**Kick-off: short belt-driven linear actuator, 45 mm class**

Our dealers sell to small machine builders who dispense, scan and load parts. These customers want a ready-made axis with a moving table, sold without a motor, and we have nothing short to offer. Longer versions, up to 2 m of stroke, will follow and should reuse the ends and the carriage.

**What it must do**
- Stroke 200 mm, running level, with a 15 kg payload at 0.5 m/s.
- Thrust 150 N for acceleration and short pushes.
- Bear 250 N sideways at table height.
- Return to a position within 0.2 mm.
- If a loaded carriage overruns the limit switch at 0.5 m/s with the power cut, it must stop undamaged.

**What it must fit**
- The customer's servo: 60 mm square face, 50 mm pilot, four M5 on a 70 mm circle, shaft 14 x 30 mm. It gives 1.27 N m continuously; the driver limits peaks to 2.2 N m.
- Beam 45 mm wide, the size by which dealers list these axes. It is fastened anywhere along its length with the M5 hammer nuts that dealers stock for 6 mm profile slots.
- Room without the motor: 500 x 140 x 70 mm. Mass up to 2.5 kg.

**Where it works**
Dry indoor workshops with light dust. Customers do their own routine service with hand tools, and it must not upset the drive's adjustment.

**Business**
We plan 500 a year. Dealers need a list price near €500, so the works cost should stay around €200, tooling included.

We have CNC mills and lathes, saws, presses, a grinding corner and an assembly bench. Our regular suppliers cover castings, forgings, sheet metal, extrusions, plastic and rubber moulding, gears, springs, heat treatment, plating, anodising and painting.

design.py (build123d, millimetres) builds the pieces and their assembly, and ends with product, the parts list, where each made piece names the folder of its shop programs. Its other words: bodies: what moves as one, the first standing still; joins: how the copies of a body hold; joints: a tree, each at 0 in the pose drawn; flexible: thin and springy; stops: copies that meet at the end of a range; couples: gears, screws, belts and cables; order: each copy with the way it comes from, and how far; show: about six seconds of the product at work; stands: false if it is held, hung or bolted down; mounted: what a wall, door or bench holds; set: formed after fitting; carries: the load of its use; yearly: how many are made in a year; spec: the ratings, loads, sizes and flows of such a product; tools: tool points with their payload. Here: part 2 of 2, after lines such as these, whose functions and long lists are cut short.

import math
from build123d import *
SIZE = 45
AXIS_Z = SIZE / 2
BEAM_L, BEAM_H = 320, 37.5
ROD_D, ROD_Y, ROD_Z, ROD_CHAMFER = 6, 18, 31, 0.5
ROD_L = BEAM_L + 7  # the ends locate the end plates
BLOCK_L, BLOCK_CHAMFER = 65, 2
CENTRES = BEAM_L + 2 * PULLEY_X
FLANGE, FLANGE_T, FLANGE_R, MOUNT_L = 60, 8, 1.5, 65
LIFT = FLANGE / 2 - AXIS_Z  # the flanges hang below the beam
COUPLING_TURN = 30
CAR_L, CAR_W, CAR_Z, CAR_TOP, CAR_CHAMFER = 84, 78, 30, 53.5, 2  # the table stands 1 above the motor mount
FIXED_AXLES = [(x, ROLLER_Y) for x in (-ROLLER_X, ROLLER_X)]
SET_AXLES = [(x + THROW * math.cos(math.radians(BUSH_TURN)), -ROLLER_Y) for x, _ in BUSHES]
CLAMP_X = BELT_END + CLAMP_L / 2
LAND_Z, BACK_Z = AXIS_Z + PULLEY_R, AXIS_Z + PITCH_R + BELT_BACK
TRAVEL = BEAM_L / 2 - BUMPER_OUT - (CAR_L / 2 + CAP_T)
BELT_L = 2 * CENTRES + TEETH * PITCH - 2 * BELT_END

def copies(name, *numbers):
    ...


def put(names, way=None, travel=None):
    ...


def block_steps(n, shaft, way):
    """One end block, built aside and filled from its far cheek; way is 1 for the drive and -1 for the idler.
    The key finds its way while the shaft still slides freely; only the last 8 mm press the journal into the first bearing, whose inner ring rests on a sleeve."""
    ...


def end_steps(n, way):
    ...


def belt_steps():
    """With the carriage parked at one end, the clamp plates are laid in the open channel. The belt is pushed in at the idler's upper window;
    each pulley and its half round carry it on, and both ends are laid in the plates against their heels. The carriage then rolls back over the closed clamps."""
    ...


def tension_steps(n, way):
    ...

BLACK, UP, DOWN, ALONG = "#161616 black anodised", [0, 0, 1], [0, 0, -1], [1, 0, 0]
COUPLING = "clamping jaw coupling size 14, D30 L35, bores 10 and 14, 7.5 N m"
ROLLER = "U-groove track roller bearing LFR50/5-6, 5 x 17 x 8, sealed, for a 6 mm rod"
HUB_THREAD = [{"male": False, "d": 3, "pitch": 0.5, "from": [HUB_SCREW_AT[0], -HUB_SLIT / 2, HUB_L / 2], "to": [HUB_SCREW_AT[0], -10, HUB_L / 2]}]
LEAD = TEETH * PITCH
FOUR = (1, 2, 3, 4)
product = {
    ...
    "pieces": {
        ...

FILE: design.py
        "Belt": {"bought": f"timing belt round-tooth 5 mm, 15 wide, open, {BELT_L:g} long, polyurethane with high-flex steel cords, 950 N", "material": "TPU", "finish": "black rubber", "grams": 43, "flexible": True},
        "Bearing inner ring": {"bought": "BEARING 6900"},
        "Bearing outer ring": {"bought": "BEARING 6900"},
        "Roller inner ring": {"bought": ROLLER, "material": "bearing steel 100Cr6", "finish": "bright steel", "grams": 2.5},
        "Roller outer ring": {"bought": ROLLER, "material": "bearing steel 100Cr6", "finish": "bright steel", "grams": 7},
        "Circlip": {"bought": "bore circlip DIN 472 22 x 1, groove 23 x 1.1", "material": "spring steel", "finish": "blackened spring steel", "grams": 1, "flexible": True},
        "Wave washer": {"bought": "wave spring washer for a 22 mm bearing bore, 21.6 x 17.8 x 0.3, 30 N", "material": "spring steel", "finish": "bright steel", "grams": 0.3, "flexible": True},
        "Key": {"bought": "parallel key DIN6885 A 3 x 3 x 16, steel C45", "material": "steel C45", "finish": "bright steel", "grams": 1.1},
        "Dowel": {"bought": "ISO2338 3x10"},
        "Coupling drive hub": {"bought": COUPLING, "material": "aluminium 6061", "finish": "aluminium", "grams": 21, "threads": HUB_THREAD},
        "Coupling motor hub": {"bought": COUPLING, "material": "aluminium 6061", "finish": "aluminium", "grams": 19, "threads": HUB_THREAD},
        "Coupling spider": {"bought": COUPLING, "material": "TPU", "finish": "#b3262c plastic", "grams": 5},
        # every screw goes in with medium thread locker; only that of the jack screws is listed
        "Coupling screw": {"bought": "ISO4762 M3x12", "finish": "blackened steel"},
        "Plate screw": {"bought": "ISO4762 M4x16", "finish": "blackened steel"},
        "Mount screw": {"bought": "ISO4762 M4x16", "finish": "blackened steel"},
        "Upper housing screw": {"bought": "ISO4762 M4x45", "finish": "blackened steel"},
        "Lower housing screw": {"bought": "ISO4762 M4x55", "finish": "blackened steel"},
        "Axle screw": {"bought": "ISO4762 M5x20", "finish": "blackened steel"},
        "Clamp screw": {"bought": "ISO4762 M2.5x10", "finish": "blackened steel"},
        "Jack screw": {"bought": "ISO4762 M3x20", "finish": "blackened steel"},
        "Cap screw": {"bought": "ISO4762 M3x8", "finish": "blackened steel"},
    },
    "bodies": {
        "frame": ["Beam-1"],
        "carriage": ["Carriage-1", *copies("Clamp screw", *range(1, 9)),
                     *[c for name in ("Eccentric bush", "Belt slider", "Clamp plate", "Nut bar", "Thrust plate", "End cap") for c in copies(name, 1, 2)],
                     *[c for name in ("Roller spacer", "Roller inner ring", "Axle screw", "Jack screw", "Wiper", "Cap screw") for c in copies(name, *FOUR)]],
        "drive shaft": ["Drive shaft-1", "Key-1", "Pulley-1", "Shaft spacer-1", *copies("Pulley flange", 1, 2), *copies("Bearing inner ring", 1, 2),
                        "Coupling drive hub-1", "Coupling motor hub-1", "Coupling spider-1", *copies("Coupling screw", 1, 2)],
        "idler shaft": ["Idler shaft-1", "Key-2", "Pulley-2", "Shaft spacer-2", *copies("Pulley flange", 3, 4), *copies("Bearing inner ring", 3, 4)],
        **{f"roller {n}": copies("Roller outer ring", n) for n in FOUR},
    },
    "joins": [
        *[[f"Guide rod-{n}", "Beam-1", "crimp"] for n in (1, 2)],  # the seats' lips are rolled down onto the rods
        *[[f"Pulley flange-{n}", f"Pulley-{(n + 1) // 2}", "stake"] for n in FOUR],
        *[[f"Bearing inner ring-{n}", "Drive shaft-1" if n < 3 else "Idler shaft-1", "press"] for n in FOUR],
        ["Coupling drive hub-1", "Drive shaft-1", "clamp"],
        # the jack screws push against the belt's tension; medium thread locker keeps their setting, and a key can undo it
        *[[f"Jack screw-{n}", f"Nut bar-{(n + 1) // 2}", "glue"] for n in FOUR],
    ],
    "joints": [
        {"name": "travel", "type": "slide", "on": "frame", "moves": "carriage", "at": [0, 0, LIFT + ROD_Z], "axis": ALONG, "range": [-TRAVEL, TRAVEL]},
        {"name": "drive", "type": "hinge", "on": "frame", "moves": "drive shaft", "at": [CENTRES / 2, 0, LIFT + AXIS_Z], "axis": [0, 1, 0],
         "range": [-TRAVEL * 360 / LEAD, TRAVEL * 360 / LEAD]},
        {"name": "idler", "type": "hinge", "on": "frame", "moves": "idler shaft", "at": [-CENTRES / 2, 0, LIFT + AXIS_Z], "axis": [0, 1, 0]},
        *[{"name": f"roller {n}", "type": "hinge", "on": "carriage", "moves": f"roller {n}", "at": [x, y, LIFT + ROD_Z], "axis": UP}
          for n, (x, y) in enumerate(SET_AXLES + FIXED_AXLES, 1)],
    ],
    "stops": [{"joint": "travel", "at": TRAVEL, "between": ["End cap-1", "Bumper-1"]},
              {"joint": "travel", "at": -TRAVEL, "between": ["End cap-2", "Bumper-2"]}],
    "couples": [
        {"follows": "travel", "drive": "drive", "ratio": LEAD / 360, "between": ["Clamp plate-1", "Pulley-1"], "belt": "Belt-1"},
        {"follows": "idler", "drive": "travel", "ratio": 360 / LEAD, "between": ["Pulley-2", "Clamp plate-2"], "belt": "Belt-1"},
        *[{"follows": f"roller {n}", "drive": "travel", "between": [f"Roller outer ring-{n}", f"Guide rod-{(n + 1) // 2}"], "friction": True} for n in FOUR],
    ],
    "order": [
        put(["Beam-1"]),
        put(copies("Guide rod", 1, 2), ALONG, ROD_L + 5),
        {"group": "carriage", "steps": [
            put(["Carriage-1"]),
            put(copies("Eccentric bush", 1, 2), UP, 15),
            put(copies("Roller spacer", *FOUR), DOWN, 15),
            *[put([f"Roller inner ring-{n}", f"Roller outer ring-{n}"], DOWN, 15) for n in FOUR],
            put(copies("Axle screw", *FOUR), DOWN, 25)]},
        put(["@carriage"], ALONG, BEAM_L / 2 + CAR_L),
        *block_steps(1, "Drive shaft-1", 1), *block_steps(2, "Idler shaft-1", -1),
        *end_steps(1, 1), *end_steps(2, -1),
        *belt_steps(), *tension_steps(1, 1), *tension_steps(2, -1),
        put(["Motor mount-1"], [0, -1, 0], 40),
        put(copies("Mount screw", *FOUR), [0, -1, 0], 80),
        {"group": "coupling", "steps": [put(["Coupling drive hub-1", "Coupling spider-1", "Coupling motor hub-1"]),
                                        *[put(copies("Coupling screw", n), [-math.sin(math.radians(COUPLING_TURN)), 0, math.cos(math.radians(COUPLING_TURN))], 20) for n in (1, 2)]]},
        put(["@coupling"], [0, -1, 0], 60),
    ],
    "show": [{"move": {"drive": 480}, "seconds": 1.3}, {"move": {"drive": -480}, "seconds": 2.2},
             {"move": {"drive": 240}, "seconds": 1.6}, {"move": {"drive": 0}, "seconds": 0.9}],
    "tools": [{"on": "Carriage-1", "at": [0, 0, LIFT + CAR_TOP], "payload_kg": 15}],
    "carries": [{"on": ["Carriage-1"], "newtons": 250}],
    "stands": False,  # it is bolted down by the beam's slots, on feet or with the motor flange over an edge
    "mounted": ["Beam-1"],
    "spec": {
        "size": [BEAM_L + 2 * BLOCK_L, CAR_W / 2 + SIZE / 2 + MOUNT_L, LIFT + CAR_TOP],
        "grams": 1900,
        "mates": [["Motor mount-1", "PCD 70"]],
        "work": [{"drive": "drive", "by": "motor", "out": "travel", "travel": 200, "newtons": 150, "rated": 2200}],  # the torque that the servo is limited to
        "loads": [{"joint": "drive", "newton_metres": 2.2}, {"on": "Carriage-1", "newtons": 250, "way": [0, 1, 0], "at": [0, 0, LIFT + CAR_TOP]},
                  {"on": "Clamp plate-1", "newtons": 392, "way": ALONG, "at": [CLAMP_X, 0, LIFT + LAND_Z]}],  # the tight span
    },
}
